Job shops that weld steel frames and brackets in short runs need a six-axis arc welding robot arm. It comes with its floor stand, torch and wire feed. The operator runs the arm for two shifts a day and pays for its own repairs. Cables, motors and other parts that wear must therefore be replaceable on site with hand tools, and routine upkeep must not lose the joint positions.

The torch works inside fixtures, where loose cable catches. Spatter, grinding dust and fume surround the arm.

The control cabinet and welding source stand apart. They supply 200 V servo power, 24 V, welding current, and gas through a 6 mm hose. Wire comes on ISO 544 S 300 spools. The floor is concrete.

About 300 arms a year are planned. The maker has machining, sheet metal, welding and assembly shops. It buys castings, forgings, mouldings, extrusions, gears, springs, heat treatment, coatings and electronics from regional suppliers.

| Need | Target or limit |
|---|---|
| Load at tool face, torch included | 6 kg, centred up to 100 mm beyond the face |
| Reach, first axis to wrist centre | 1,460 mm |
| Speed, first three axes | at least 180°/s |
| Speed, last three axes | at least 320°/s |
| Swing of the whole arm | at least 300° |
| Torch turning about its mounting axis | at least 600° |
| Repeatability at the wire tip | ±0.1 mm |
| Welding current | 350 A at 60 % duty |
| Mean electrical draw | 3 kW |
| Torch cable, a wear part | at most 1 m |
| Height of work | 700 to 900 mm |
| Area on floor | at most 480 × 480 mm |
| Mass with stand and welding gear | at most 270 kg |
| Protection of the arm | IP54 |
| Cost to build, without cabinets | €14,000 |

---

**What the load does to each joint**

The worst static case is the arm stretched out level. I estimate the lower arm at 32 kg, the elbow at 18, the forearm at 9, the wrist at 4 and the feeder at 6. The shoulder then carries (32 × 0.28 + 18 × 0.62 + 9 × 1.05 + 4 × 1.38 + 6 × 1.53 + 6 × 0.4) × 9.81 ≈ 460 N m. The elbow carries less than 150 N m. At the wrist bend, the load gives 6 × 9.81 × 0.232 = 13.7 N m and the wrist itself about 3.

**Keeping the torch cable out of the fixture**

A cable outside the wrist would wind round the torch within one turn. I run it through the wrist instead. The tool flange has a 44 mm bore, and an endless rotary power joint lets the torch turn ±360° without twisting the cable.

Feeding from the turret would need at least 560 + 736 = 1,296 mm of torch cable at full stretch. With the feeder behind the elbow, the cable is about 855 mm long. The feeder also balances the forearm by 5.8 × 9.81 × 0.25 ≈ 14 N m. The heavy spool stays on the turret.

**An elbow raised over its own motor**

The cable runs straight from the feeder through the elbow, along the forearm's roll axis. If that axis crossed the elbow axis, the elbow motor would block it. I raise it 228 mm, which leaves 70 mm between the 76 mm radius drum and the 82 mm radius barrel. Reach is 165 + 560 + √(700² + 228²) = 1,461 mm.

**Drives and what they have left**

The first three joints use bought cycloidal reducers with their own main bearings.

- **Waist:** a 1.5 kW motor drives a 19:61 gear pair and a hollow reducer, 104:1 in all, rated at 390 N m. Stretched inertia is about 60 kg m², so the 1,150 N m peak reaches 200°/s in 3.5 / (1,150 / 60) ≈ 0.18 s.
- **Shoulder:** 9.6 N m × 101 × 0.8 ≈ 776 N m, against 460 needed. Twelve M10 screws on a 116 mm circle hold 12 × 30 kN × 0.12 × 0.058 m ≈ 2,500 N m by friction, above the 1,960 peak.
- **Elbow:** rated 245 N m, against 150.
- **Roll:** a belt and a hollow strain wave unit rated at 43 N m. The load and the wrist need 17, and the one-sided forearm adds about 7.
- **Bend:** a belt and a strain wave unit rated at 22 N m, against 17. This is the tightest margin.
- **Twist:** a 100 W motor, a planetary gearbox and a 52:100 gear pair, rated at 12 N m.

A twist motor in the forearm would need a second belt and a right-angle drive. In the wrist, motor and gearbox weigh 0.93 kg and cost the bend joint at most 0.93 × 9.81 × 0.12 = 1.1 N m, so I put them there. A jack screw sets the gear mesh.

**A forearm with one side**

A forked forearm would carry the wrist from both sides but enclose the cable. I use a single blade on the right, and the bend reducer's crossed roller bearing carries the wrist. The wrist and its load hang about 105 mm from the blade's middle, twisting it by 10 × 9.81 × 0.105 ≈ 10 N m even with the wrist straight. The belt cover therefore works as structure: two dowels and eleven M5 screws close the blade into a box.

**Iron near the floor, aluminium beyond the elbow**

The cost aim decides the processes. Die-casting tools for eleven different aluminium castings would not pay at 300 arms a year, so all are sand cast in A356. The base is grey iron; turret and lower arm are ductile iron. Iron is cheap and stiff, and its weight acts on short levers. Beyond the elbow every kilogram loads two or more joints.

Cast walls have 1.2° or 2° of draft on most faces, and most machined seats get 2 or 3 mm of stock. The lower arm is up to 54 mm thick, with four pockets between ribs, open on the reducers' side. Both reducer seats are milled from that side in one set-up.

Flat covers and brackets are laser-cut. Seal sleeves, shafts and flanges are turned steel. The stand is a welded 230 mm square tube between two plates, and its top is faced after welding because the welds warp it. At 380 mm high it puts the shoulder at 830 mm, within the height of the work.

**Stops**

Steel blocks on the lower arm sit 21 mm deep in milled recesses, so their screws take no shear. Pads soften the blow. Roll and twist have no hard stops and rely on the controller.

**Cables that survive the turning**

The supply harness rises through the hollow waist, where 950 mm of harness shares the ±170° of twist. It then loops round shoulder and elbow. Welding current is 350 × √0.6 = 271 A rms, or 90 A in each of three 35 mm² conductors.

The wrist's two leads pass the roll joint in an 8.5 mm gap between a 50 mm liner and a 33 mm cable guide. Rubber bushes hold them at both ends; 225 mm of lead spans 210. Plugs at the elbow and in the blade divide the harness into three, so a worn section is replaced alone.

**Assembly and repair**

The base and turret join round the waist reducer, go onto the stand, and take the shoulder drive and lower arm. The elbow is built on a bench. Forearm, wrist, harnesses and welding gear follow.

A window in the elbow lets a finger hold the roll belt open while the motor's pulley enters. Sliding motor plates tension both belts. The encoder battery comes out behind a small door with the controller on, and gauge-pin holes restore the zeros of five joints; a fork sets the twist.

Some repairs are slower. Changing the roll belt means drawing out the torch cable and the wrist leads. The waist motor partly covers the waist seal, so it comes off first, and the harness must be drawn out of the seal.

**Against the brief**

- **Load:** met for static torque, with estimated link masses; fast moves at full load are to be tested.
- **Two shifts a day:** not shown. The lives of reducers, bearings and belts must be worked out for a typical welding cycle.
- **Reach:** met, 1,461 mm.
- **Speed:** met. The first three axes reach 200°/s; the last three reach 400, 356 and 600°/s, below every motor's top speed.
- **Turning:** met, 340° at the waist and 720° at the torch.
- **Repeatability:** to be tested. Gearbox and mesh leave about 4 arcmin at the twist joint, or 0.09 mm at the wire tip. The waist gears add up to 0.09 mm there with arm and torch stretched out, about 2.1 m from the axis. Together these nearly fill the ±0.1 mm band, before any play in the other reducers. An arcminute in the waist reducer, usual for its kind, would alone add 0.6 mm between arrivals from opposite sides. A replayed program comes to each point the same way every time, which takes up the play. Points must be taught from that side too, and the test must do the same.
- **Welding current:** conductors sized for it; heating to be tested.
- **Mean draw:** to be tested. The motors total 5.2 kW but do not all work at full power together.
- **Torch cable:** met, 855 mm. Whether this gives enough slack at the full 135° of bend, without a kink, must still be worked out; the limit leaves 145 mm more.
- **Wire and gas supply:** met. The hub's 50 mm spindle fits the 50.5 mm bore of an S 300 spool, and the gas union takes a 6 mm hose.
- **No loose cable in the fixture:** missed. The torch cable is bare between forearm and wrist and needs a cover there.
- **Height of work:** met, with the shoulder at 830 mm. For a wire pointing straight down at 700 to 900 mm, the wrist centre stands about 500 mm higher. An upright lower arm reaches that with the forearm dipped 17 to 33°.
- **Floor area:** met, 424 × 424 mm on the floor. The base's connector box overhangs the plate by about 125 mm behind, above floor level.
- **Mass:** met on an estimate of 237 kg; to be weighed.
- **IP54:** to be tested. The model has no gaskets or sealant yet under the covers and the connector panel; they must be added first.
- **Repair on site:** to be tried on the first arm. The brakes are in the motors, so the shoulder or elbow must be locked before its motor comes off. The wrist must be propped up before the roll or bend motor, or its belt, is removed. A shoulder screw of class 12.9 comes with the arm for each, 10 mm thick for the shoulder and 8 mm for the elbow. With the joint at its gauge position, the screw goes through the gauge-pin hole and 20 mm into the next link, where its thread holds it. The harness loop must be held aside for the elbow's screw. Both are sized for twice the 460 and 150 N m above, since the masses are estimated: 920 / 0.121 ≈ 7,600 N and 300 / 0.088 ≈ 3,400 N. That is 97 and 68 MPa in shear, and 38 and 21 MPa on the holes in lower arm and elbow. A 6 mm pin, 12 mm deep, would do for gauging, but at the shoulder it would see 269 MPa and press its hole with 106. If a dead motor leaves a joint where its lock does not fit, the arm must hang from a hoist while the brake is released and the joint is brought there. Changing a motor, a belt or a harness loses the zeros of the joints it serves, which the gauge pins and the fork restore; a battery change does not.
- **Cost:** not costed. Castings, drives and welding gear must be priced against the €14,000 before release. Sand castings, flat sheet covers, a single forearm belt and bought drives serve it.

Known weak spots: the leads in the roll joint need a flex test on the first arm. The torch cable still arches in the open between forearm and wrist, about 100 mm above the roll axis, and can catch in a tight fixture. A flexible, spatter-proof cover from forearm to wrist must close it in and fold with the bend; it will take some room in the fixture. It must be tried through the whole bend, 135° either way, where its drag may take no more than the 5 N m that the bend joint has to spare. The feeder would meet the waist and shoulder motors if shoulder and elbow both folded back, so the controller limits the two together. Five anchors hold the floor plate, one at each corner and one near the front edge. With a front corner free, the only anchor beyond the diagonal between its neighbours would stand 66 mm from that line; the corner's own stands 259 mm out. Anchor pull in an emergency stop must still be checked for each floor.

**A cable that can catch**

The model below still lacks the cable cover, and this holds up its release. The cover's shape, its material and its fixings at forearm and wrist have to be worked out.

design.py (build123d, millimetres) builds the pieces and their assembly, and ends with product, the parts list, where each made piece names the folder of its shop programs. Its other words: bodies: what moves as one, the first standing still; joins: how the copies of a body hold; joints: a tree, each at 0 in the pose drawn; couples: gears, screws, belts and cables; cables: drawn only; order: each copy with the way it comes from, and how far; show: about six seconds of the product at work; stands: false if it is held, hung or bolted down; mounted: what a wall, door or bench holds; yearly: how many are made in a year; spec: the ratings, loads, sizes and flows of such a product; drives: what moves each axis; tools: tool points with their payload; harnesses: wires and cables with their ends, holds and runs, cut to length; tolerances: datums, sizes and fits that matter, by piece. Part 1 of 6:

FILE: design.py
"""Six-axis hollow-wrist arc welding robot, 6 kg, 1460 mm reach, on its pedestal with torch, wire feeder and spool bracket."""

import math
from collections import namedtuple
from functools import cache

from build123d import *


# Each link has its own frame: X forward, Y to the robot's left, Z up, with all axes at zero.
# A place on a face is (y, z) on an X face, (x, z) on a Y face and (x, y) on a Z face.


def polar(radius, angle, about=(0, 0)):
    return about[0] + radius * math.cos(math.radians(angle)), about[1] + radius * math.sin(math.radians(angle))


def ring(pitch_circle, count, first=0, about=(0, 0)):
    return [polar(pitch_circle / 2, first + 360 * k / count, about) for k in range(count)]


def grid(across, up):
    return [(u, v) for u in across for v in up]


# ---------------------------------------------------------------- axes
PEDESTAL_H = 380
SHOULDER_X, SHOULDER_Z = 165, 450
ARM_L = 560
ELBOW_RISE = 228
FOREARM_L = 700
FLANGE_X = 132
POSE = {"J1": 0, "J2": -37, "J3": -3, "J4": 10, "J5": 66, "J6": 0}
# The controller also limits J2 and J3 together, since the feeder meets the J1 and J2 motors when both fold back; here each axis has one range
LIMITS = {"J1": (-170, 170), "J2": (-85, 120), "J3": (-150, 83), "J4": (-180, 180), "J5": (-135, 135), "J6": (-360, 360)}
CENTRE = (0, 0)
J2_AT, J3_AT, J4_AT, J5_AT = (SHOULDER_X, SHOULDER_Z), (0, ARM_L), (0, ELBOW_RISE), (FOREARM_L, 0)

# ---------------------------------------------------------------- foundry and machine shop
DRAFT, POCKET_DRAFT = 1.2, 2
STOCK, COVER_STOCK = 3, 2
COVER_WALL, CAST_FILLET = 4, 5
LEAD_IN, EDGE_BREAK = 0.5, 0.4
TOOLING_HOLE = 6.6
SHRINK_FIT, PILOT_FIT, SLIP_FIT = 0.08, 0.01, 0.05
O_CORD, O_GAP, O_WIDTH = 2, 1.6, 2.7  # O-rings are squeezed by a fifth, and fill three quarters of their recess
DRILL_POINT = 140
PITCH = {3: 0.5, 4: 0.7, 5: 0.8, 6: 1, 8: 1.25, 10: 1.5, 12: 1.75, 16: 2}
CLEARANCE = {3: 3.4, 4: 4.5, 5: 5.5, 6: 6.6, 8: 9, 10: 11, 12: 13.5, 16: 18}
COUNTERBORE = {3: 6.5, 4: 8, 5: 10, 6: 11, 8: 15, 10: 18, 16: 32}
HEAD = {3: (5.5, 2.5), 4: (7, 3), 5: (8.5, 4), 6: (10, 5), 8: (13, 6), 10: (16, 8), 16: (24, 14)}  # ISO 4762: head, key

# ---------------------------------------------------------------- bought drives
# Motors have the standard servo flanges and shafts. Their lengths, and the reducers, follow their classes and no one maker's catalogue
Motor = namedtuple("Motor", "square length cap flange spigot spigot_l circle screw shaft shaft_l key")
J1_MOTOR = Motor(100, 163, 30, 10, 95, 3, 115, 8, 19, 40, 6)
J2_MOTOR = Motor(130, 195, 32, 12, 110, 5, 145, 8, 22, 55, 6)
J3_MOTOR = Motor(80, 132, 22, 8, 70, 3, 90, 6, 19, 35, 6)
J4_MOTOR = Motor(60, 124, 18, 7, 50, 3, 70, 4, 14, 30, 5)
J5_MOTOR = J4_MOTOR._replace(length=100)
J6_MOTOR = Motor(40, 95, 16, 5, 30, 2.5, 46, 4, 8, 14, 3)  # its short shaft carries the gearbox's first sun
Cycloid = namedtuple("Cycloid", "flange flange_t body spigot_l carrier length sun")
J1_UNIT = Cycloid(222, 22, 182, 10, 168, 70, 76)
J2_UNIT = Cycloid(206, 18, 160, 20, 148, 54, 36)
J3_UNIT = Cycloid(140, 18, 112, 16, 100, 46, 30)
Gearhead = namedtuple("Gearhead", "square length nose nose_l output")
J6_HEAD = Gearhead(42, 22, 36, 22, 26)  # 44 long in all: its nose reaches into the bell of the pinion
J4_UNIT_D, J4_OUT_D, J4_IN_D, J4_UNIT_BORE = 113, 84, 78, 55  # large-bore strain wave unit, size 32
J5_FLANGE_D, J5_FLANGE_T, J5_BODY_D, J5_OUT_D, J5_IN_D, J5_BORE = 84, 7, 64, 54, 32, 19  # strain wave unit, size 17
RATIO = {"J1": 32.54, "J2": 101, "J3": 101, "J4": 50, "J5": 80, "J6": 25}

# ---------------------------------------------------------------- gears and belts
# The wheels are hobbed last, from quenched and tempered bar, so that no heat warps them; their flanks bear 750 MPa, and see 420 at rated torque.
# Only the teeth of the small, stiff pinions are induction-hardened, and their flanks are not ground
Gear = namedtuple("Gear", "module teeth width bore backlash key hub bell", defaults=[0, None, ()])  # backlash: off this gear; bell: steps of (diameter, depth)
J1_PINION, J1_WHEEL = Gear(2, 19, 18, J1_MOTOR.shaft, 0.04, J1_MOTOR.key, (32, 12)), Gear(2, 61, 16, J1_UNIT.sun - 2, 0.04)
J6_PINION, J6_WHEEL = Gear(1, 52, 10, 13, 0.01, 0, (46, 6), ((J6_HEAD.nose + 2, 11.5), (J6_HEAD.output, 12.5))), Gear(1, 100, 9, 60, 0.01)
J6_MESH_TRAVEL = 0.5  # the J6 drive slides in its seat, and a jack screw sets the mesh before the drive is clamped
KEY_RISE, KEYWAY_RISE = 0.4, 0.47  # DIN 6885, as shares of the key's width
BELT_PITCH, BELT_W, BELT_CORD, BELT_BACK = 5, 9, 0.57, 1.7  # HTD 5M
GROOVE_R, GROOVE_DEPTH, GROOVE_MOUTH, GROOVE_TIP_R = 1.5, 2.16, 4.2, 0.48
PULLEY_TEETH, J4_PULLEY_TEETH, J4_BELT_TEETH, J5_BELT_TEETH = 28, 48, 67, 190
PULLEY_W, PULLEY_RIM_D, PULLEY_RIM_T, PULLEY_HUB_D, PULLEY_HUB_L = 14, 49, 1.5, 30, 8
J4_PULLEY_RIM_D = 83  # the large pulley's flanges guide the roll belt, so that the motor's plain pulley slides into it
BELT_TRAVEL = 7  # of the slots in the motor plates
BELT_SLOPE = 11.2


def pulley_r(teeth):
    return teeth * BELT_PITCH / math.tau - BELT_CORD


def belt_span(belt_teeth, driven_teeth):
    straights = (belt_teeth - (PULLEY_TEETH + driven_teeth) / 2) * BELT_PITCH
    return round((straights + math.sqrt(straights**2 - 8 * (pulley_r(driven_teeth) - pulley_r(PULLEY_TEETH)) ** 2)) / 4, 1)


J4_SPAN, J5_SPAN = belt_span(J4_BELT_TEETH, J4_PULLEY_TEETH), belt_span(J5_BELT_TEETH, PULLEY_TEETH)


def centres(pinion, wheel):
    return pinion.module * (pinion.teeth + wheel.teeth) / 2


# ---------------------------------------------------------------- pedestal
FLOOR_PLATE, FLOOR_PLATE_T = 424, 20
COLUMN, COLUMN_WALL, COLUMN_R = 230, 8, 16
TOP_PLATE, TOP_PLATE_T = 336, 16
TOP_PLATE_STOCK = 4  # the welds warp the plate, so its top is faced and its holes are made on the welded pedestal
ANCHOR_PITCH, ANCHOR_HOLE = 366, 18
ANCHOR_HOLES = [*grid((ANCHOR_PITCH / 2, -ANCHOR_PITCH / 2), (-ANCHOR_PITCH / 2, ANCHOR_PITCH / 2)), (160, 66)]
VENT_D, FLOOR_TOOLING_HOLES = 20, ring(240, 2, 45)  # inside the column

# ---------------------------------------------------------------- base
BOLT_PITCH, FOOT_T, EAR_R = 290, 16, 23
DRUM_R, DRUM_TOP_R, DRUM_H, DRUM_WALL = 172, 166, 258, 10
DECK_UNDER, DECK_FLOOR, DECK_TOP = 174, 195, 197
BOX_BACK, BOX_HALF, BOX_H, BOX_CREASE = -334, 140, 188, -215
WINDOW_HALF, WINDOW_LOW, WINDOW_HIGH = 114, 24, 162
PANEL_T, PANEL_HALF, PANEL_LIP_X, PANEL_LIP_Z = 4, 134, -302, 186
PANEL_X = BOX_BACK - PANEL_T
POWER_AT, SIGNAL_AT, FEEDER_AT, WELD_AT, GAS_AT, EARTH_AT = (-92, 93), (-24, 93), (22, 137), (63, 137), (100, 137), (-58, 150)
POWER_CUTOUT, SIGNAL_CUTOUT = (35, 113), (35, 66)  # housings of sizes 24 B and 10 B
ROUND_SOCKET_D, WELD_SOCKET_D, GAS_UNION_D = 22, 34, 16
BASE_EARTH_X, BASE_EARTH_AT = -290, (-60, 38)
DOOR_AT, DOOR, DOOR_OPENING, DOOR_T = (62, 48), (96, 48), (66, 34), 2
BOARD_AT, BOARD, BOARD_T, BOARD_HOLES, STANDOFF_L = (64, 94), (76, 36), 1.6, grid((-33, 33), (-13, 13)), 10
SOCKET_DEPTH, BULKHEAD_DEPTH, BATTERY = 14, 18, (58, 29, 29)
WAIST_LUG_IN, WAIST_LUG_OUT, WAIST_LUG_HALF, WAIST_LUG_TOP = 120, 199, 12, 252  # a solid rib through the drum's wall
WAIST_BUFFER, WAIST_BUFFER_AT = (22, 30, 6), (-184, 234)
BASE_PIN, BASE_PIN_IN, BASE_PIN_ANGLE, DIAMOND_SHANK_D = (8, 20), 12, 45, 6
BASE_DOWELS, DRAIN_D = ring(342, 2, BASE_PIN_ANGLE), 8
# Four M12 threads for lifting eyes stand round the folded arm's centre of mass
EYE_THREAD, EYE_DEPTH, BASE_EYES, TURRET_EYES = 12, 22, grid((-250,), (-92, 92)), [(56, 124), (66, -134)]
EYE_ROOM = 22  # the radius in which a DIN 580 M12 eye bolt turns and seats beside the outrigger
DECK_TOOLING_HOLES = ring(270, 6, 30)
SLEEVE_D, SLEEVE_BORE, SLEEVE_FLANGE_D, SLEEVE_FLANGE_T = 60, 54, 70, 10
# J1's old grease leaves downward: through the carrier, a port in its seat, and a duct in a rib under the deck to a plug in the drum
J1_PORT_AT, J1_PORT_D, J1_PORT_RING, J1_DUCT_Z, J1_DUCT_D, J1_RIB_W, J1_RIB_UNDER = (-18, -58), 8, 10, 182, 10, 22, 170

# ---------------------------------------------------------------- turret
TURRET_R, TURRET_UNDER, TURRET_TOP, TURRET_LAND = 167, 262, 286, 281
GEARCASE_TOP, GEARCASE_CEILING, J1_GEAR_Z = 315, 296, 278
J1_IN_FLANGE_D, J1_IN_FLANGE_T, J1_GEAR_CIRCLE = 102, 5, 90  # the centre gear is screwed to this flange of the reducer's input
J1_MOTOR_ANGLE = 215
J1_MOTOR_AT = polar(centres(J1_PINION, J1_WHEEL), J1_MOTOR_ANGLE)
WAIST_SEAL = (SLEEVE_D, 80, 8)
WAIST_SEAL_Z = 302
J1_SPIGOT_Z = GEARCASE_TOP - J1_MOTOR.spigot_l
J1_MOTOR_RING, CARRIER_RING = 52, 24  # O-rings under the J1 motor's spigot and on the J2 and J3 carriers
WAIST_COVER_R, WAIST_COVER_T, WAIST_GROMMET_D = 53, 3, 42
DOG_T, DOG_ROOT_T, DOG_LOW, DOG_FLARE, DOG_TOP, DOG_HEEL, DOG_IN, DOG_OUT = 23, 50, 218, 256, 304, 124, 172, 200
GATE_X, GATE_W = -128, 60
TOE_LUG, TOE_LUG_PROUD = (86, 130, 264, 284), 4  # on the rim, under the toe of the spool foot
UPRIGHT_R, UPRIGHT_IN, UPRIGHT_OUT, J2_BOSS_R, J2_MOTOR_Y = 106, -72, -92, 84, -45
# The stretches of its round rims that are chamfered: underneath, clear of the dog; along the two lands and the toe lug; and over the upright
UNDER_RIM, LAND_RIMS, TOE_RIM, UPRIGHT_RIM = (6, 354), [("+Y", (34, 38)), ("+Y", (60, 146)), ("-Y", (226, 314))], (41, 59), (-27, 123)
J2_STOP_R, J2_STOP_ANGLE, J2_LUG_ANGLES = 121, 66, ((-68, -81), (165, 178))  # each lug from its nose to its tail

# ---------------------------------------------------------------- lower arm
ARM_IN, ARM_OUT, ARM_HEAD_OUT, ARM_EDGE = -113, -167, -149, 14
ARM_HUB_R, ARM_HEAD_R = 112, 72
ARM_POCKET_FLOOR, ARM_WALL, ARM_RIB = -157, 8, 7
ARM_RIBS = (140, 226, 308, 392, 456)
J3_STOP_R, J3_STOP_ANGLES, J3_LUG_ANGLES = 88, (-86, -128), (18, 61)
STOP_BLOCK, STOP_SUNK, STOP_BUFFER = (25, 20, 36), 21, (24, 14, 5)  # a steel block sunk in the arm, with a pad on each flank
STOP_SCREW_PITCH = 11.5
HARNESS_Y = -198

# ---------------------------------------------------------------- elbow
ELBOW_R, ELBOW_OUT, CAP_Y, CAP_TOP = 76, -82, 62, 104
ELBOW_TAPER, ELBOW_RIM = (3, 120), (76, 363)  # the drum narrows by 3 in 120; its rim is chamfered clear of the stop lug
J3_MOTOR_Y = -52
NECK_HALF, NECK_EDGE, ELBOW_WALL, ELBOW_BLEND = 52, 28, 7, 10
BARREL_R, BARREL_BACK, BARREL_FRONT = 82, 67, 247
BACK_COVER_X, BACK_PILOT_D = 55, 132
J4_MOTOR_AT = (-J4_SPAN, ELBOW_RISE)
J4_HOOD_END, J4_HOOD_HALF = -85, (39, 52)
J4_PULLEY_X, J4_WEB_X, J4_IN_X, J4_SEAT_X, J4_FRONT = 71, 180, 183, 194, 245
J4_PULLEY_BORE, J4_TUBE_D, J4_PLATE, J4_PLATE_T = 62, 64, (62, 86), 6
J4_BORE, J4_SHAFT_D, J4_FLANGE_D = 50, 54, 82
J4_BEARING, J4_BEARING_FLOOR, J4_END_PLAY = (60, 78, 10), 59, 0.3  # 61812 beside the pulley takes the belt's pull; its outer ring floats in the back cover
J4_BEARING_X = J4_BEARING_FLOOR + J4_END_PLAY
# Through this window the roll belt is held open for the motor's pulley, and is seen to be seated and tight
BELT_WINDOW, BELT_WINDOW_AT, BELT_WINDOW_Y, BELT_LID, BELT_LID_T, BELT_POCKET_X = (20, 46), (83, ELBOW_RISE), -110, (31, 74), 2, 94
GUIDE_D, GUIDE_BORE, GUIDE_BACK, GUIDE_FLANGE_T = 33, 30, 40, 8  # the torch cable runs inside it, the wrist's leads outside
# A rubber bush at each end of the roll shaft closes the gap round the guide, and holds the two leads in the middle of that gap
LEAD_BUSH_D, LEAD_BUSH_T, LEAD_BUSH_HOLE, LEAD_BUSH_SLIT, GLAND_D, GLAND_T = 52, 10, 6.2, 0.6, 58, 12
LEAD_FLARE_W, LEAD_FLARE_L = 8.8, 4  # toward the shaft each hole flares sideways, as its lead swings
ROLL_LEAD_L = 225  # between the bushes; each lead is still slack at both ends of the roll
ROLL_LEAD_ANGLES = {"J5": -76, "J6": -104}
ROLL_LEADS = {axis: polar((J4_BORE + GUIDE_D) / 4, angle) for axis, angle in ROLL_LEAD_ANGLES.items()}
FEEDER_PAD_X = -95
ELBOW_INLET, ELBOW_INLET_D = (186, 128), 44  # passes the plugs of the forearm harness
ELBOW_OUTLET, ELBOW_OUTLET_D = polar(53, -60, J4_AT), 18

# ---------------------------------------------------------------- forearm
ROOT_BACK, ROOT_FRONT, ROOT_LOW, ROOT_HIGH, ROOT_SIDE = 250, 360, -124, 52, 46
ROOT_THROAT_D, ROOT_THROAT_X = 81, 265
WELL_TOP, WELL_INLETS, WELL_INLET_D = -45, [(311, 31), (333, 25)], 16
BLADE_TOOLING_HOLES = [(392, -32), (400, -90), (560, -14), (600, -48)]
WEB_IN, WEB_OUT, RIM_Y, RIM_WALL = -77, -85, -105, 10
BLADE_END_R = 62
SIDE_COVER_Y, BELT_COVER_Y = -65, -139
BLADE_WINDOW, BLADE_PLUGS_AT = (113, 167), 150  # from the J5 axis along the belt
BELT_COVER_DOWELS = [(361, -9), polar(53, -39, J5_AT)]
J5_STOP_R, J5_STOP_PIN, J5_LUG_ANGLES = 53, (10, 22), ((150, 163), (-150, -163))
# The stop pin is shut in between a shoulder in the cheek and the blade; a small hole vents its seat, and lets it be driven out
J5_STOP_AT, J5_STOP_SHOULDER, J5_STOP_VENT_D = (J5_STOP_R, 0), 2, 5
J5_MOTOR_AT = polar(J5_SPAN, 180 + BELT_SLOPE, J5_AT)
MOTOR_PLATE_T = 5
J5_SEAT_Y, J5_OUT_Y, J5_BODY_Y, J5_IN_Y, PULLEY_Y = -78, -61, -95, -100, -98
WRIST_SLEEVE_D, WRIST_SLEEVE_BORE, WRIST_SLEEVE_L, GUARD_Y, GUARD_D, GUARD_T = 17, 13, 70, -111, 52, 11
GUARD_THREAD, GUARD_PITCH, GUARD_THREAD_L, SLEEVE_THREAD_L = 16, 1, 6, 10  # M16 x 1

# ---------------------------------------------------------------- wrist
CHEEK_R, CHEEK_IN, CHEEK_T, CHEEK_END, CHEEK_HALF = 44, -51, 12, 100, 37
RING_R, RING_BACK, RING_CAP_T, RING_CAP_BORE = 48, 68, 4, 46
RING_FLAT = (-40, 40, -68, -44.5)  # milled under the ring and its cap, to clear the cast hood
CASE_R, CASE_BACK, CASE_FLOOR, CASE_FRONT, CASE_LOW, LID_FRONT = 60, 96, 104, 118, -113, 128
J6_MOTOR_AT = (0, -centres(J6_PINION, J6_WHEEL))
J6_HOOD_END = -29
HOOD_COVER, HOOD_COVER_Y, HOOD_COVER_T = (-20, 74, -94, -54), 30, 6
HOOD_WINDOW = (-4, 58, -86, -62)
J6_BEARING, J6_BEARING_X, J6_GEAR_X = (50, 80, 13), 87, 106
WRIST_BORE, FLANGE_D, FLANGE_BACK = 44, 70, 78
WRIST_SEAL = (FLANGE_D, 85, 7)
LOCK_NUT = (50, 61, 7)  # M50 x 1
TOOL_PIN_AT, TOOL_PIN = polar(28.5, 90), (4, 10)
SENSOR_PIN_AT, CHEEK_DOWELS, LID_DOWELS = polar(28.5, -90), grid((84.5,), (-18, 18)), [polar(56, a) for a in (-10, 190)]

# ---------------------------------------------------------------- zeroing
# With an axis at its angle, a gauge pin goes through a reamed hole in each of its two links. J6 takes a fork from the lid's hole to the flange's dowel.
ZEROING = {"J1": 0, "J2": -70, "J3": 80, "J4": 0, "J5": 0, "J6": 0}
ZERO_PIN, WRIST_ZERO_PIN, J2_ZERO_ANGLE, J3_ZERO_ANGLE = 6, 4, 171, 22
# The holes of J2 and J3 also take a shoulder screw each, which holds the joint while its motor is off: shank and thread, and the shank's depth in the far link
J2_LOCK, J3_LOCK, LOCK_IN = (10, 8), (8, 6), 20
J1_ZERO_AT, J4_ZERO_AT, J5_ZERO_AT, J6_ZERO_AT = (-152, 0), polar(63.5, 135), polar(56, 28), polar(48, 90)

# ---------------------------------------------------------------- welding gear
ADAPTER_D, ADAPTER_FRONT = 86, 150
SENSOR_RING_X, SENSOR_FRONT, HOLDER_FRONT = 232, 276, 318
SENSOR_BAND, SENSOR_BAND_X = (60, 62, 5), 246
NECK_D, NECK_BEND_X, NECK_BEND_R, NECK_ANGLE, NECK_TIP_L, NOZZLE_D, NOZZLE_L, INSULATOR_L = 19, 540, 60, 45, 18, 28, 50, 16
FEEDER_FRONT, FEEDER_BACK, FEEDER_FLOOR, FEEDER_TOP = -112, -384, 118, 303
SHELF_Z, SHELF_END, SHELF_SIDES, SHELF_LOW, SHELF_T, GUSSET_Y = 100, -320, (-15, 95), -70, 5, 50
SPOOL_Y, SPOOL_T, SPOOL_LOW, SPOOL_TOP, SPOOL_TAB = 168, 6, 277, 736, (-300, -240, 256)
GUSSET_SLOTS, GUSSET_SLOT_Z, GUSSET_SLOT_W = [(-218, -186), (-272, -240)], 50, 8
# The hub takes an ISO 544 spool S 300: bore 50.5, width 103, and a driving hole of 10 at radius 44.5.
SPINDLE_AT, SPINDLE_D, SPINDLE_L, SPOOL_W, HUB_BACK, HUB_FACE = (-90, 443), 50, 175, 103, 22, 30
DRIVE_PIN, DRIVE_PIN_AT = (9.5, 15), polar(44.5, -80)
HUB_END, CATCH_W, CATCH_T, CATCH_SLIDE, KNOB_D, KNOB_THREAD, KNOB_IN = HUB_FACE + SPOOL_W + 1, 20, 3, 15, 44, 10, 16
SPOOL_WINDOWS = [((-188, 518), 110), ((-254, 625), 62)]
FITTING_AT, FITTING_THREAD, FITTING_H = (-276, 226), 16, 76
FOOT_X, FOOT_TOE, FOOT_TOP, ANGLE_T = (-106, 38), 92, 372, 8
# Shouldered bushes keep the live feeder and conduit fitting off the robot: bore, neck, shoulder, and the sheet that each pair grips
BUSH_T, FEEDER_BUSH, FITTING_BUSH = 3, (6.2, 10, 20, SHELF_T), (16.2, 20, 32, SPOOL_T)

# ---------------------------------------------------------------- screw patterns: the way the head looks, the face under it, places, thread, length
Screws = namedtuple("Screws", "side level spots thread length")
BASE_BOLTS = Screws("+Z", FOOT_T + 3, grid((-BOLT_PITCH / 2, BOLT_PITCH / 2), (-BOLT_PITCH / 2, BOLT_PITCH / 2)), 16, 35)
PANEL_SCREWS = Screws("-X", PANEL_X, grid((-105, 0, 105), (14,)) + grid((-123, 123), (156,)), 6, 12)
PANEL_LIP_SCREWS = Screws("+Z", PANEL_LIP_Z + PANEL_T, grid((-311,), (-116, 0, 116)), 5, 10)
DOOR_SCREWS = Screws("-X", PANEL_X - DOOR_T, ring(82, 2, 0, DOOR_AT), 4, 6)
SOCKET_HOLES = {cutout: grid((-16, 16), (-cutout[1] / 2 - 8.5, cutout[1] / 2 + 8.5)) for cutout in (POWER_CUTOUT, SIGNAL_CUTOUT)}
HEAVY_SOCKETS = [(POWER_AT, POWER_CUTOUT), (SIGNAL_AT, SIGNAL_CUTOUT)]
SOCKET_SCREWS = Screws("-X", PANEL_X - 4, [(y + u, z + v) for (y, z), cutout in HEAVY_SOCKETS for u, v in SOCKET_HOLES[cutout]], 4, 8)
BOARD_SCREWS = Screws("+X", BOX_BACK + STANDOFF_L + BOARD_T, [(BOARD_AT[0] + u, BOARD_AT[1] + v) for u, v in BOARD_HOLES], 3, 6)
J1_CARRIER_SCREWS = Screws("-Z", DECK_UNDER + 2, ring(136, 9), 10, 35)
J1_CASE_SCREWS = Screws("-Z", TURRET_UNDER - J1_UNIT.flange_t, ring(204, 12, J1_MOTOR_ANGLE + 15), 8, 35)
J1_GEAR_SCREWS = Screws("+Z", J1_WHEEL.width - 5, ring(J1_GEAR_CIRCLE, 6), 4, 16)
J1_MOTOR_SCREWS = Screws("+Z", GEARCASE_TOP + J1_MOTOR.flange, ring(J1_MOTOR.circle, 4, J1_MOTOR_ANGLE + 45, J1_MOTOR_AT), 8, 20)
WAIST_COVER_SCREWS = Screws("+Z", GEARCASE_TOP + WAIST_COVER_T, ring(94, 4, J1_MOTOR_ANGLE)[1:], 4, 10)
J2_CASE_SCREWS = Screws("+Y", UPRIGHT_IN - 2, ring(188, 16, 0, J2_AT), 8, 35)
J2_MOTOR_SCREWS = Screws("+Y", J2_MOTOR_Y + J2_MOTOR.flange, ring(J2_MOTOR.circle, 4, 45, J2_AT), 8, 25)
J2_CARRIER_SCREWS = Screws("-Y", -162, ring(116, 12, 15), 10, 35)
J3_CARRIER_SCREWS = Screws("-Y", -146, ring(70, 8, 22.5, J3_AT), 10, 35)
J3_CASE_SCREWS = Screws("-Y", ELBOW_OUT - J3_UNIT.flange_t, ring(127, 12, 15), 6, 30)
J3_MOTOR_SCREWS = Screws("+Y", J3_MOTOR_Y + J3_MOTOR.flange, ring(J3_MOTOR.circle, 4, 45), 6, 20)
STOP_PLACES = [(polar(J2_STOP_R, J2_STOP_ANGLE), J2_STOP_ANGLE)] + [(polar(J3_STOP_R, a, J3_AT), a) for a in J3_STOP_ANGLES]
STOP_SCREWS = Screws("+Y", ARM_IN + 10, [p for at, a in STOP_PLACES for p in ring(STOP_SCREW_PITCH, 2, a, at)], 5, 40)
CAP_SCREWS = Screws("+Y", CAP_Y + 12, ring(134, 4), 4, 20)
J4_CASE_SCREWS = Screws("+X", J4_FRONT - 6, ring(103, 12, 0, J4_AT), 4, 55)
J4_TUBE_SCREWS = Screws("-X", J4_IN_X - 6, ring(71, 6), 3, 12)
BACK_COVER_EARS = [polar(85, a, J4_AT) for a in (50, 130, -20)]
BACK_COVER_SCREWS = Screws("-X", BACK_COVER_X, BACK_COVER_EARS + [polar(73, a, J4_AT) for a in (-70, -112)], 5, 20)
J4_MOTOR_X = BACK_COVER_X - J4_PLATE_T
J4_PLATE_SCREWS = Screws("-X", J4_MOTOR_X, grid((-J4_SPAN - 21, 21 - J4_SPAN), (ELBOW_RISE - 36, ELBOW_RISE + 36)), 4, 12)
J4_MOTOR_SCREWS = Screws("-X", J4_MOTOR_X - J4_MOTOR.flange, ring(J4_MOTOR.circle, 4, 45, J4_MOTOR_AT), 4, 12)
J4_HOOD_SCREWS = Screws("-X", BACK_COVER_X - 7, ring(118, 2, 90, J4_MOTOR_AT), 4, 16)
BELT_LID_SCREWS = Screws("-Y", BELT_WINDOW_Y - BELT_LID_T, ring(61, 2, 90, BELT_WINDOW_AT), 4, 10)
GLAND_SCREWS = Screws("-X", BACK_COVER_X - GLAND_T, ring(92, 2, 90, J4_AT), 4, 20)
ROOT_SCREWS = Screws("+X", ROOT_THROAT_X, ring(65, 8, 22.5), 5, 30)
GUIDE_SCREWS = Screws("+X", ROOT_THROAT_X + GUIDE_FLANGE_T, ring(68, 4)[:3], 4, 16)
ROOT_COVER_T = 2
ROOT_COVER_SCREWS = Screws("+Y", ROOT_SIDE + ROOT_COVER_T, grid((257, 351), (-114, -36)), 4, 8)
PLATE_SCREWS = Screws("-Y", WEB_OUT + 1 - MOTOR_PLATE_T, [(280, -34), (324, -34), (357, -104)], 4, 12)
J5_MOTOR_SCREWS = Screws("+Y", WEB_OUT + 1 + J5_MOTOR.flange, ring(J5_MOTOR.circle, 4, 45, J5_MOTOR_AT), 4, 12)
J5_CASE_SCREWS = Screws("+Y", J5_SEAT_Y + J5_FLANGE_T, ring(74, 12, 0, J5_AT), 3, 16)
J5_PULLEY_SCREWS = Screws("-Y", J5_IN_Y - 7, ring(25.5, 4, 45, J5_AT), 3, 12)
J5_OUT_SCREWS = Screws("+Y", CHEEK_IN - 5, ring(42, 8, 22.5), 4, 12)
SIDE_COVER_SCREWS = Screws("+Y", WEB_IN + 5, [(372, -14), (486, -9), (610, 14), (614, -58), (498, -87), (380, -107)], 4, 12)
# The belt cover is dowelled and bolted all round, and closes the blade to a box.
BLADE_RIM = [(260, -22), (350, -9), (470, -7), (612, 19), (260, -102), (385, -114), (470, -101), (560, -82), (645, -65)]
BELT_COVER_SCREWS = Screws("-Y", RIM_Y - 20, BLADE_RIM + [polar(52, a, J5_AT) for a in (65, -50)], 5, 30)
CHEEK_SCREWS = Screws("-Y", CHEEK_IN - 6, grid((77, 92), (-29, 29)), 5, 16)
RING_CAP_SCREWS = Screws("-X", RING_BACK - RING_CAP_T, ring(87.5, 6, 0), 3, 10)
LID_SCREWS = Screws("+X", LID_FRONT - 4, [*(polar(56, a) for a in range(-30, 211, 40)), *ring(66, 6, 0, J6_MOTOR_AT)[4:]], 3, 12)
J6_PINION_SCREWS = Screws("+Z", J6_PINION.width + J6_PINION.hub[1], ring(19, 6), 3, 10)
J6_JACK_SCREW = Screws("-Z", J6_MOTOR_AT[1] - J6_HEAD.nose / 2 - 16, [((CASE_BACK + CASE_FLOOR) / 2, 0)], 4, 16)
J6_MOTOR_X = CASE_BACK - J6_HEAD.length
J6_MOTOR_SCREWS = Screws("-X", J6_MOTOR_X - J6_MOTOR.flange, ring(J6_MOTOR.circle, 4, 45, J6_MOTOR_AT), 4, 35)
J6_HOOD_SCREWS = Screws("+X", LID_FRONT - 4, [(-32, -85), (33, -78)], 3, 35)
HOOD_COVER_SCREWS = Screws("+Y", HOOD_COVER_Y + 2.5, [(67, -63), (-14, -80)], 3, 8)
ADAPTER_SCREWS = Screws("+X", FLANGE_X + 9, ring(57, 6), 4, 16)
SENSOR_SCREWS = Screws("+X", ADAPTER_FRONT + 6, ring(75, 4, 45), 4, 16)
SHELF_SCREWS = Screws("-X", FEEDER_PAD_X - SHELF_T, grid((0, 34), (-22, 22)), 8, 20)
SHELF_UNDER, FEEDER_FEET = SHELF_Z - SHELF_T, SHELF_Z + BUSH_T
FEEDER_SCREWS = Screws("-Z", SHELF_UNDER - BUSH_T, grid((-150, -300), (5, 78)), 6, 20)
SPOOL_SCREWS = Screws("+Y", SPOOL_Y + SPOOL_T, grid((-92, 24), (308, 358)), 8, 14)
FOOT_SCREWS = Screws("+Z", TURRET_LAND + ANGLE_T, grid((-70, -25, 20), (124,)) + [(86, 122), (108, 104)], 8, 20)
PULLEY_SET_SCREW = Screws("+X", J5_MOTOR.shaft / 2 + KEY_RISE * J5_MOTOR.key + 6, [(0, PULLEY_W + PULLEY_HUB_L / 2)], 4, 6)  # bears on the key
J1_SET_SCREW = Screws("+Y", J1_PINION.bore / 2 + 6, [(0, J1_PINION.width + 6)], 5, 6)  # keeps the pinion from walking along its key
J1_KEY_SCREW = Screws("+X", J1_PINION.bore / 2 + KEY_RISE * J1_PINION.key + 6, J1_SET_SCREW.spots, 4, 6)  # bears on the key
J1_PLUG = Screws("+Z", GEARCASE_TOP, [polar(59, 142)], 8, 8)  # grease inlets
J2_PLUG, J3_PLUG = Screws("-Y", ARM_OUT, [CENTRE], 8, 8), Screws("-Y", ARM_HEAD_OUT, [J3_AT], 8, 8)
J1_VENT, J2_VENT = Screws("+Z", GEARCASE_TOP, [polar(59, 20)], 8, 8), Screws("+Y", J2_MOTOR_Y, [polar(72, 90, J2_AT)], 8, 8)  # J1's air vent, and the grease outlets
J1_DRAIN = Screws("-Y", -DRUM_TOP_R, [(J1_PORT_AT[0], J1_DUCT_Z)], 12, 12)
J3_VENT = Screws("-Z", 1.5 - ELBOW_R, [(0, J3_MOTOR_Y - 7)], 8, 8)
J6_PLUG, J6_BOSS_R = Screws("+Y", 55, [(109, 34)], 8, 8), 9
OUTRIGGER_SCREWS = Screws("+Z", TURRET_LAND + ANGLE_T, grid((-34, -8), (-138,)), 8, 20)

# ---------------------------------------------------------------- cable clamps (bore, height of the bundle over the foot, thread and length of the stud) and grommets
Clamp, Grommet = namedtuple("Clamp", "bore height thread stud"), namedtuple("Grommet", "bore d length reach", defaults=[0])
BUNDLE_D, WAIST_BUNDLE_D, LEAD_D = 27, 29, 5.6
BASE_CLAMP_AT, MOTOR_CLAMP_AT, WAIST_CLAMP_AT, SHOULDER_CLAMP_AT = (-185, 0), (-5, 66), (18, -138), (120, HARNESS_Y)
ARM_CLAMPS_AT, ARM_SPARE_HOLES = [(50, 268), (34, 412)], [(60, 176), (26, 345)]
ELBOW_CLAMP_AT, SIDE_CLAMP_AT, SHELF_CLAMP_AT, WRIST_CLAMP_AT = (140, 88), (122, 140), (-225, 21), polar(42, -35)
ELBOW_CLAMP_BOSS = 17
HOOD_SLOT, J4_SLOT_IN, J6_SLOT_IN = 11, 20, 7  # a slot in each hood's rim takes the grommet of the motor's lead
J4_LEAD_AT, J4_LEAD_Y = (BACK_COVER_X - J4_SLOT_IN, ELBOW_RISE - 35), J4_MOTOR_AT[0] + J4_HOOD_HALF[0]
J6_LEAD_AT, J6_LEAD_Y = (CASE_BACK - J6_SLOT_IN, -62), -44
BLADE_CLAMPS_AT = [polar(d, 180 + BELT_SLOPE, J5_AT) for d in (315, 225, 88)]

# ================================================================ sketches and features
AXES = {"X": ((0, 1, 0), (0, 0, 1), (1, 0, 0)), "Y": ((1, 0, 0), (0, 0, 1), (0, 1, 0)), "Z": ((1, 0, 0), (0, 1, 0), (0, 0, 1))}


def sign(side):
    return -1 if side[0] == "-" else 1


def spot(side, level, at=CENTRE):
    u, v, w = (Vector(way) for way in AXES[side[-1]])
    return u * at[0] + v * at[1] + w * level


def way(side):
    return spot(side, sign(side))


def seat(side, level, at=CENTRE, turn=0):
    """A place on the face at that level, with its z toward that side."""
    return Plane(spot(side, level, at), AXES[side[-1]][0], way(side)).location * Rot(0, 0, turn)


def corners(*points):
    """The corner circles of a polygon of (u, v, radius), counter-clockwise; hollow corners get a negative radius."""
    circles = []
    for before, (u, v, radius), after in zip(points[-1:] + points[:-1], points, points[1:] + points[:1]):
        arrive, leave = math.atan2(v - before[1], u - before[0]), math.atan2(after[1] - v, after[0] - u)
        bend = (leave - arrive + math.pi) % math.tau - math.pi
        radius = math.copysign(radius, bend)
        circles.append((*polar(radius / math.cos(bend / 2), math.degrees(arrive + bend / 2) + 90, (u, v)), radius))
    return circles


def oblong(u0, u1, v0, v1, radius=0):
    return corners((u0, v0, radius), (u1, v0, radius), (u1, v1, radius), (u0, v1, radius))


def bounds(size, at=CENTRE):
    return at[0] - size[0] / 2, at[0] + size[0] / 2, at[1] - size[1] / 2, at[1] + size[1] / 2


def centred(size, at=CENTRE, radius=0):
    return oblong(*bounds(size, at), radius)


def outline(axis, level, circles, inset=0):
    """A sketch of arcs and their tangents, drawn taut round circles (u, v, radius)."""
    circles = [(u, v, r - inset) for u, v, r in circles]
    if len(circles) == 1:
        return Face(Wire.make_circle(circles[0][2], Plane(seat(axis, level, circles[0]))))
    pairs = list(zip(circles, circles[1:] + circles[:1]))
    normals = [math.degrees(math.atan2(b[1] - a[1], b[0] - a[0]) - math.acos((a[2] - b[2]) / math.dist(a[:2], b[:2]))) for a, b in pairs]

    def on(circle, angle):
        return spot(axis, level, polar(circle[2], angle, circle))

    edges = []
    for (a, b), arrive, leave in zip(pairs, normals[-1:] + normals[:-1], normals):
        swing = (leave - arrive) % 360 if a[2] > 0 else -((arrive - leave) % 360)
        if a[2]:
            edges.append(Edge.make_three_point_arc(on(a, arrive), on(a, arrive + swing / 2), on(a, leave)))
        edges.append(Edge.make_line(on(a, leave), on(b, leave)))
    return Face(Wire(edges))


def pad(axis, start, end, circles, draft=0, inset=0, edge=0, mode=Mode.ADD):
    """Extrudes an outline from start to end, with draft, and rounds its far edge."""
    sketch = outline(axis, start, circles, inset)
    if draft:
        far = outline(axis, end, circles, inset + abs(end - start) * math.tan(math.radians(draft)))
        solid = loft([sketch, far], ruled=True, mode=Mode.PRIVATE).solid()
    else:
        solid = extrude(sketch, abs(end - start), dir=spot(axis, end - start).normalized(), mode=Mode.PRIVATE).solid()
    if edge:
        solid = solid.fillet(edge, solid.edges().group_by(Axis((0, 0, 0), spot(axis, end - start)))[-1])
    add(solid, mode=mode)
    return solid


def pocket(*where, **sizes):
    pad(*where, **sizes, mode=Mode.SUBTRACT)


def turned(profile, axis="Z", at=CENTRE, mode=Mode.ADD):
    """Revolves a profile of (radius, level) or (radius, level, fillet), counter-clockwise, about an axis."""
    sketch = outline("Y", 0, corners(*((*p, 0)[:3] for p in profile)))
    revolve(seat(axis, 0, at) * sketch, Axis(spot(axis, 0, at), way(axis)), mode=mode)


def rod(axis, start, end, d, at=CENTRE, mode=Mode.ADD):
    pad(axis, start, end, [(*at, d / 2)], mode=mode)


def holes(axis, start, end, d, spots=(CENTRE,)):
    with Locations(*(seat(axis, (start + end) / 2, at) for at in spots)):
        Cylinder(d / 2, abs(end - start), mode=Mode.SUBTRACT)


def hexagon(flats, at=CENTRE):
    return [(*p, 0) for p in ring(flats / math.cos(math.pi / 6), 6, 0, at)]


def ridge(side, level, reach=400):
    """Trims an X or Z side to a low roof with its ridge at y = 0: the draft of a casting that parts there."""
    eaves, far = level - sign(side) * reach * math.tan(math.radians(DRAFT)), level + sign(side) * reach
    points = [(-reach, eaves), (0, level), (reach, eaves), (reach, far), (-reach, far)]
    if side[-1] == "Z":
        pocket("X", -reach, reach, [(y, z, 0) for y, z in points])
    else:
        pocket("Z", -reach, reach, [(x, y, 0) for y, x in points])


# Machined features. Each is cut from the piece in hand and noted in CUTS, the list that its programs are written from.
Cut = namedtuple("Cut", "kind side top floor spots d more")
CUTS = []


def face(side, level):
    """Faces off all that stands beyond that level."""
    split(bisect_by=Plane(seat(side, level)), keep=Keep.BOTTOM)
    CUTS.append(Cut("face", side, None, level, [], 0, {}))


def land(side, top, floor, limits, cutter=20):
    """Mills a flat within (u0, u1, v0, v1); its corners keep the cutter's radius."""
    pocket(side[-1], top, floor, oblong(*limits, cutter / 2))
    CUTS.append(Cut("land", side, top, floor, [], cutter, {"limits": limits}))


def bore(side, top, floor, d, at=CENTRE, fit=False, island=0):
    """Mills a round pocket. A fit is finished to H7 and has a lead-in; an island stays as a spigot."""
    s, r = sign(side), d / 2
    mouth = [(r, top - s * LEAD_IN), (r + LEAD_IN, top)] if fit else [(r, top)]
    turned([(island / 2, floor), (r, floor), *mouth, (island / 2, top)], side[-1], at, Mode.SUBTRACT)
    CUTS.append(Cut("bore", side, top, floor, [at], d, {"fit": fit, "island": island}))


def sealed_bore(side, top, floor, d, at=CENTRE):
    """A fit for a spigot, with a recess at its mouth for the spigot's O-ring."""
    bore(side, top, top - sign(side) * O_GAP, d + 2 * O_WIDTH, at)
    bore(side, top - sign(side) * O_GAP, floor, d, at, fit=True)


def recess(side, top, floor, size, at, turn, cutter=10):
    """Mills a rectangle turned by an angle; the cutter runs out into its corners, so that a square block goes in."""

    def inset(by):
        return [polar(v * (size[1] / 2 - by), turn + 90, polar(u * (size[0] / 2 - by), turn, at)) for u, v in ((-1, -1), (1, -1), (1, 1), (-1, 1))]

    pocket(side[-1], top, floor, [(*p, 0) for p in inset(0)])
    holes(side[-1], top, floor, cutter, inset(cutter / 3))
    CUTS.append(Cut("recess", side, top, floor, inset(cutter / 2), cutter, {"run_outs": inset(cutter / 3)}))


def back_face(side, level, d, at=CENTRE, width=4):
    """Faces the far side of a wall with a disc cutter, through the bore in it."""
    holes(side[-1], level, level - sign(side) * width, d, [at])
    CUTS.append(Cut("back_face", side, level, level - sign(side) * width, [at], d, {}))


def chamfer_section(at, out, up):
    """The triangle that takes the edge break off a square corner."""
    return Face(Wire.make_polygon([at + corner * EDGE_BREAK for corner in (up - 2 * out, out - 2 * up, out + up)]))


def break_edges(piece, side, level, openings=False, only=lambda edge: True, cut_from=None, swept=False):
    """Chamfers the outline of the flat at that level, and the openings in it if asked; it is cut from the side that it looks to, unless another is given."""
    flats = [f for f in piece.faces().filter_by(GeomType.PLANE) if f.normal_at().dot(way(side)) > 0.9999 and abs((f.center() - spot(side, level)).dot(way(side))) < 0.01]
    flat = max(flats, key=lambda f: f.area)
    rim = [edge for edge in (flat if openings else flat.outer_wire()).edges() if only(edge)]
    if swept:
        for edge in rim:
            hand = -1 if flat.is_inside(edge @ 0.5 + (edge % 0.5).cross(way(side)) * EDGE_BREAK) else 1
            sweep(chamfer_section(edge @ 0, (edge % 0).cross(way(side)) * hand, way(side)), edge, mode=Mode.SUBTRACT)
    else:
        chamfer(rim, EDGE_BREAK)
    CUTS.append(Cut("break_edges", cut_from or side, level, level, [], 0, {"flat": flat, "edges": rim, "looks": side}))

def break_arc(side, level, radius, angles, at=CENTRE, cut_from=None):
    """Chamfers a round rim between two angles."""
    first, last = angles
    arc = Edge.make_three_point_arc(*(spot(side, level, polar(radius, a, at)) for a in (first, (first + last) / 2, last)))
    section = chamfer_section(arc @ 0, (arc @ 0 - arc.arc_center).normalized(), way(side))
    revolve(section, Axis(arc.arc_center, arc.normal()), last - first, mode=Mode.SUBTRACT)
    CUTS.append(Cut("break_arc", cut_from or side, level, level, [], 0, {"arc": arc, "looks": side}))


def break_mouths(side, level, d, spots):
    """Chamfers the mouths of holes."""
    with Locations(*(seat(side, level, at) for at in spots)):
        Cone(d / 2 - EDGE_BREAK, d / 2 + 3 * EDGE_BREAK, 4 * EDGE_BREAK, mode=Mode.SUBTRACT)
    CUTS.append(Cut("mouths", side, level, level, list(spots), d, {}))


def break_curves(piece, side, edges, ball):
    """Chamfers the edges where a cut runs out into a curved or sloping skin; a ball mill follows them from that side."""
    CUTS.append(Cut("break_curves", side, None, None, [], ball, {"edges": list(edges), "faces": piece.faces()}))
    chamfer(edges, EDGE_BREAK)


def drill(side, top, floor, d, spots, kind="drill"):
    """Through holes; flat-bottomed ones if the kind is "sink", reamed ones if it is "ream"."""
    holes(side[-1], top, floor, d, spots)
    CUTS.append(Cut(kind, side, top, floor, list(spots), d, {}))


def tap(side, top, floor, thread, spots, through=False):
    """Tapped holes; a blind one is drilled two pitches deeper."""
    holes(side[-1], top, floor, thread, spots)
    if not through:
        core, end = thread - PITCH[thread], floor - sign(side) * 2 * PITCH[thread]
        holes(side[-1], floor, end, core, spots)
        with Locations(*(seat(side, end, at) for at in spots)):
            Cone(0, core / 2, core / 2 / math.tan(math.radians(DRILL_POINT / 2)), align=(Align.CENTER, Align.CENTER, Align.MAX), mode=Mode.SUBTRACT)
    CUTS.append(Cut("tap", side, top, floor, list(spots), thread, {"through": through}))


def tip(screws):
    """The level to which a blind thread runs for these screws."""
    return screws.level - sign(screws.side) * (screws.length + 1.6 * PITCH[screws.thread])


def tap_for(screws, mouth, through=None):
    tap(screws.side, mouth, tip(screws) if through is None else through, screws.thread, screws.spots, through is not None)


def clear_for(screws, far, sunk_from=None):
    """Clearance holes for screws, counterbored from a level if one is given."""
    if sunk_from is not None:
        drill(screws.side, sunk_from, screws.level, COUNTERBORE[screws.thread], screws.spots, "sink")
    drill(screws.side, screws.level, far, CLEARANCE[screws.thread], screws.spots)


def angle_bar(axis, start, end, heel, legs, t):
    """Sheet bent square with an inside radius of 1.5 t; heel is the outside corner, legs the ends along u and v."""
    du, dv = math.copysign(t, legs[0] - heel[0]), math.copysign(t, legs[1] - heel[1])
    points = [(*heel, 2.5 * t), (legs[0], heel[1], 0), (legs[0], heel[1] + dv, 0), (heel[0] + du, heel[1] + dv, 1.5 * t), (heel[0] + du, legs[1], 0), (heel[0], legs[1], 0)]
    pad(axis, start, end, corners(*(points if du * dv > 0 else points[::-1])))


# ================================================================ pedestal
def floor_plate_blank():
    with BuildPart() as plate:
        with BuildSketch():
            RectangleRounded(FLOOR_PLATE, FLOOR_PLATE, 4)
            with Locations(*ANCHOR_HOLES):
                Circle(ANCHOR_HOLE / 2, mode=Mode.SUBTRACT)
            Circle(VENT_D / 2, mode=Mode.SUBTRACT)
        extrude(amount=FLOOR_PLATE_T)
    return plate.part


def make_floor_plate():
    with BuildPart() as plate:
        add(floor_plate_blank())
        drill("+Z", FLOOR_PLATE_T, 0, TOOLING_HOLE, FLOOR_TOOLING_HOLES)
        break_edges(plate, "+Z", FLOOR_PLATE_T)
        break_edges(plate, "-Z", 0)
    return plate.part


def make_column():
    with BuildPart() as column:
        with BuildSketch():
            RectangleRounded(COLUMN, COLUMN, COLUMN_R)
            offset(amount=-COLUMN_WALL, mode=Mode.SUBTRACT)
        extrude(amount=PEDESTAL_H - FLOOR_PLATE_T - TOP_PLATE_T)
    return column.part


def top_plate_blank():
    with BuildPart() as plate:
        with BuildSketch(Plane.XY.offset(-TOP_PLATE_T)):
            RectangleRounded(TOP_PLATE, TOP_PLATE, 4)
        extrude(amount=TOP_PLATE_T + TOP_PLATE_STOCK)
    return plate.part


def make_top_plate():
    with BuildPart() as plate:
        add(top_plate_blank())
        face("+Z", 0)
        break_edges(plate, "+Z", 0)
        break_edges(plate, "-Z", -TOP_PLATE_T)
        tap_for(BASE_BOLTS, 0, through=-TOP_PLATE_T)
        for d, at in zip((BASE_PIN[0], DIAMOND_SHANK_D), BASE_DOWELS):
            drill("+Z", 0, -BASE_PIN_IN, d, [at], "ream")
    return plate.part


# ================================================================ base
BOX_PLAN = corners((BOX_BACK - 6, -BOX_HALF, 18), (BOX_CREASE, -BOX_HALF, 30), (-80, -92, 18), (-80, 92, 18), (BOX_CREASE, BOX_HALF, 30), (BOX_BACK - 6, BOX_HALF, 18))


@cache
def base_skin():
    foot = []
    for angle in range(45, 360, 90):
        foot += [(0, 0, DRUM_R + 1), (*polar(DRUM_R + 33, angle - 18), -30), (*polar(BOLT_PITCH / math.sqrt(2), angle), EAR_R), (*polar(DRUM_R + 33, angle + 18), -30)]
    with BuildPart() as skin:
        well = DRUM_TOP_R - DRUM_WALL
        turned([(0, -STOCK), (DRUM_R, -STOCK), (DRUM_TOP_R, DRUM_H, 3), (well, DRUM_H, 3), (well - 2, DECK_TOP, 8), (0, DECK_TOP)])
        pad("Z", -STOCK, BOX_H, BOX_PLAN, DRAFT, edge=8)
        fillet(skin.edges(Select.NEW), CAST_FILLET)
        pad("Z", -STOCK, FOOT_T + 2, foot, POCKET_DRAFT, edge=3)
        pad("Z", BOX_H, WAIST_LUG_TOP, oblong(-WAIST_LUG_OUT, -WAIST_LUG_IN, -WAIST_LUG_HALF, WAIST_LUG_HALF, 4), DRAFT, edge=2)
    return skin.part


@cache
def base_core():
    with BuildPart() as core:
        room = DRUM_R - DRUM_WALL - 1
        turned([(0, -30), (room - 2, -30), (room, -STOCK), (room - 4, DECK_UNDER + 10, 8), (112, DECK_UNDER + 10, 10), (92, DECK_UNDER, 10), (26, DECK_UNDER, 3), (24, DECK_TOP + 25), (0, DECK_TOP + 25)])
        pad("Z", 8, BOX_H - 8, BOX_PLAN, DRAFT, inset=8, edge=5)
        pocket("X", BOX_BACK - 10, BOX_BACK + 16, oblong(-BOX_HALF, BOX_HALF, 0, BOX_H))
        pad("X", BOX_BACK + 20, BOX_BACK - 20, oblong(-WINDOW_HALF, WINDOW_HALF, WINDOW_LOW, WINDOW_HIGH, 10))
        pad("Z", -STOCK, WINDOW_HIGH + 4, oblong(BOX_BACK - 50, BOX_BACK + 4, -WINDOW_HALF - 14, WINDOW_HALF + 14, 6), DRAFT)
        with BuildSketch(Plane.YZ.offset(BOX_BACK - 2)):
            with Locations((0, BOX_H / 2)):
                Rectangle(2 * BOX_HALF, BOX_H + 20)
            with Locations((0, (WINDOW_LOW + WINDOW_HIGH) / 2)):
                RectangleRounded(2 * WINDOW_HALF, WINDOW_HIGH - WINDOW_LOW, 10, mode=Mode.SUBTRACT)
        extrude(amount=10, mode=Mode.SUBTRACT)
        for at in BASE_EYES:
            pocket("Z", BOX_H, BOX_H - EYE_DEPTH - 12, [(*at, 17)], 5, edge=3)
        pocket("Z", 4, BASE_EARTH_AT[1] + 10, centred((16, 20), (BASE_EARTH_X + 8, BASE_EARTH_AT[0]), 3))
        pocket("Z", DECK_TOP, J1_RIB_UNDER, [(J1_PORT_AT[0], y, J1_RIB_W / 2) for y in (-DRUM_R, J1_PORT_AT[1])], POCKET_DRAFT, edge=6)
    return core.part
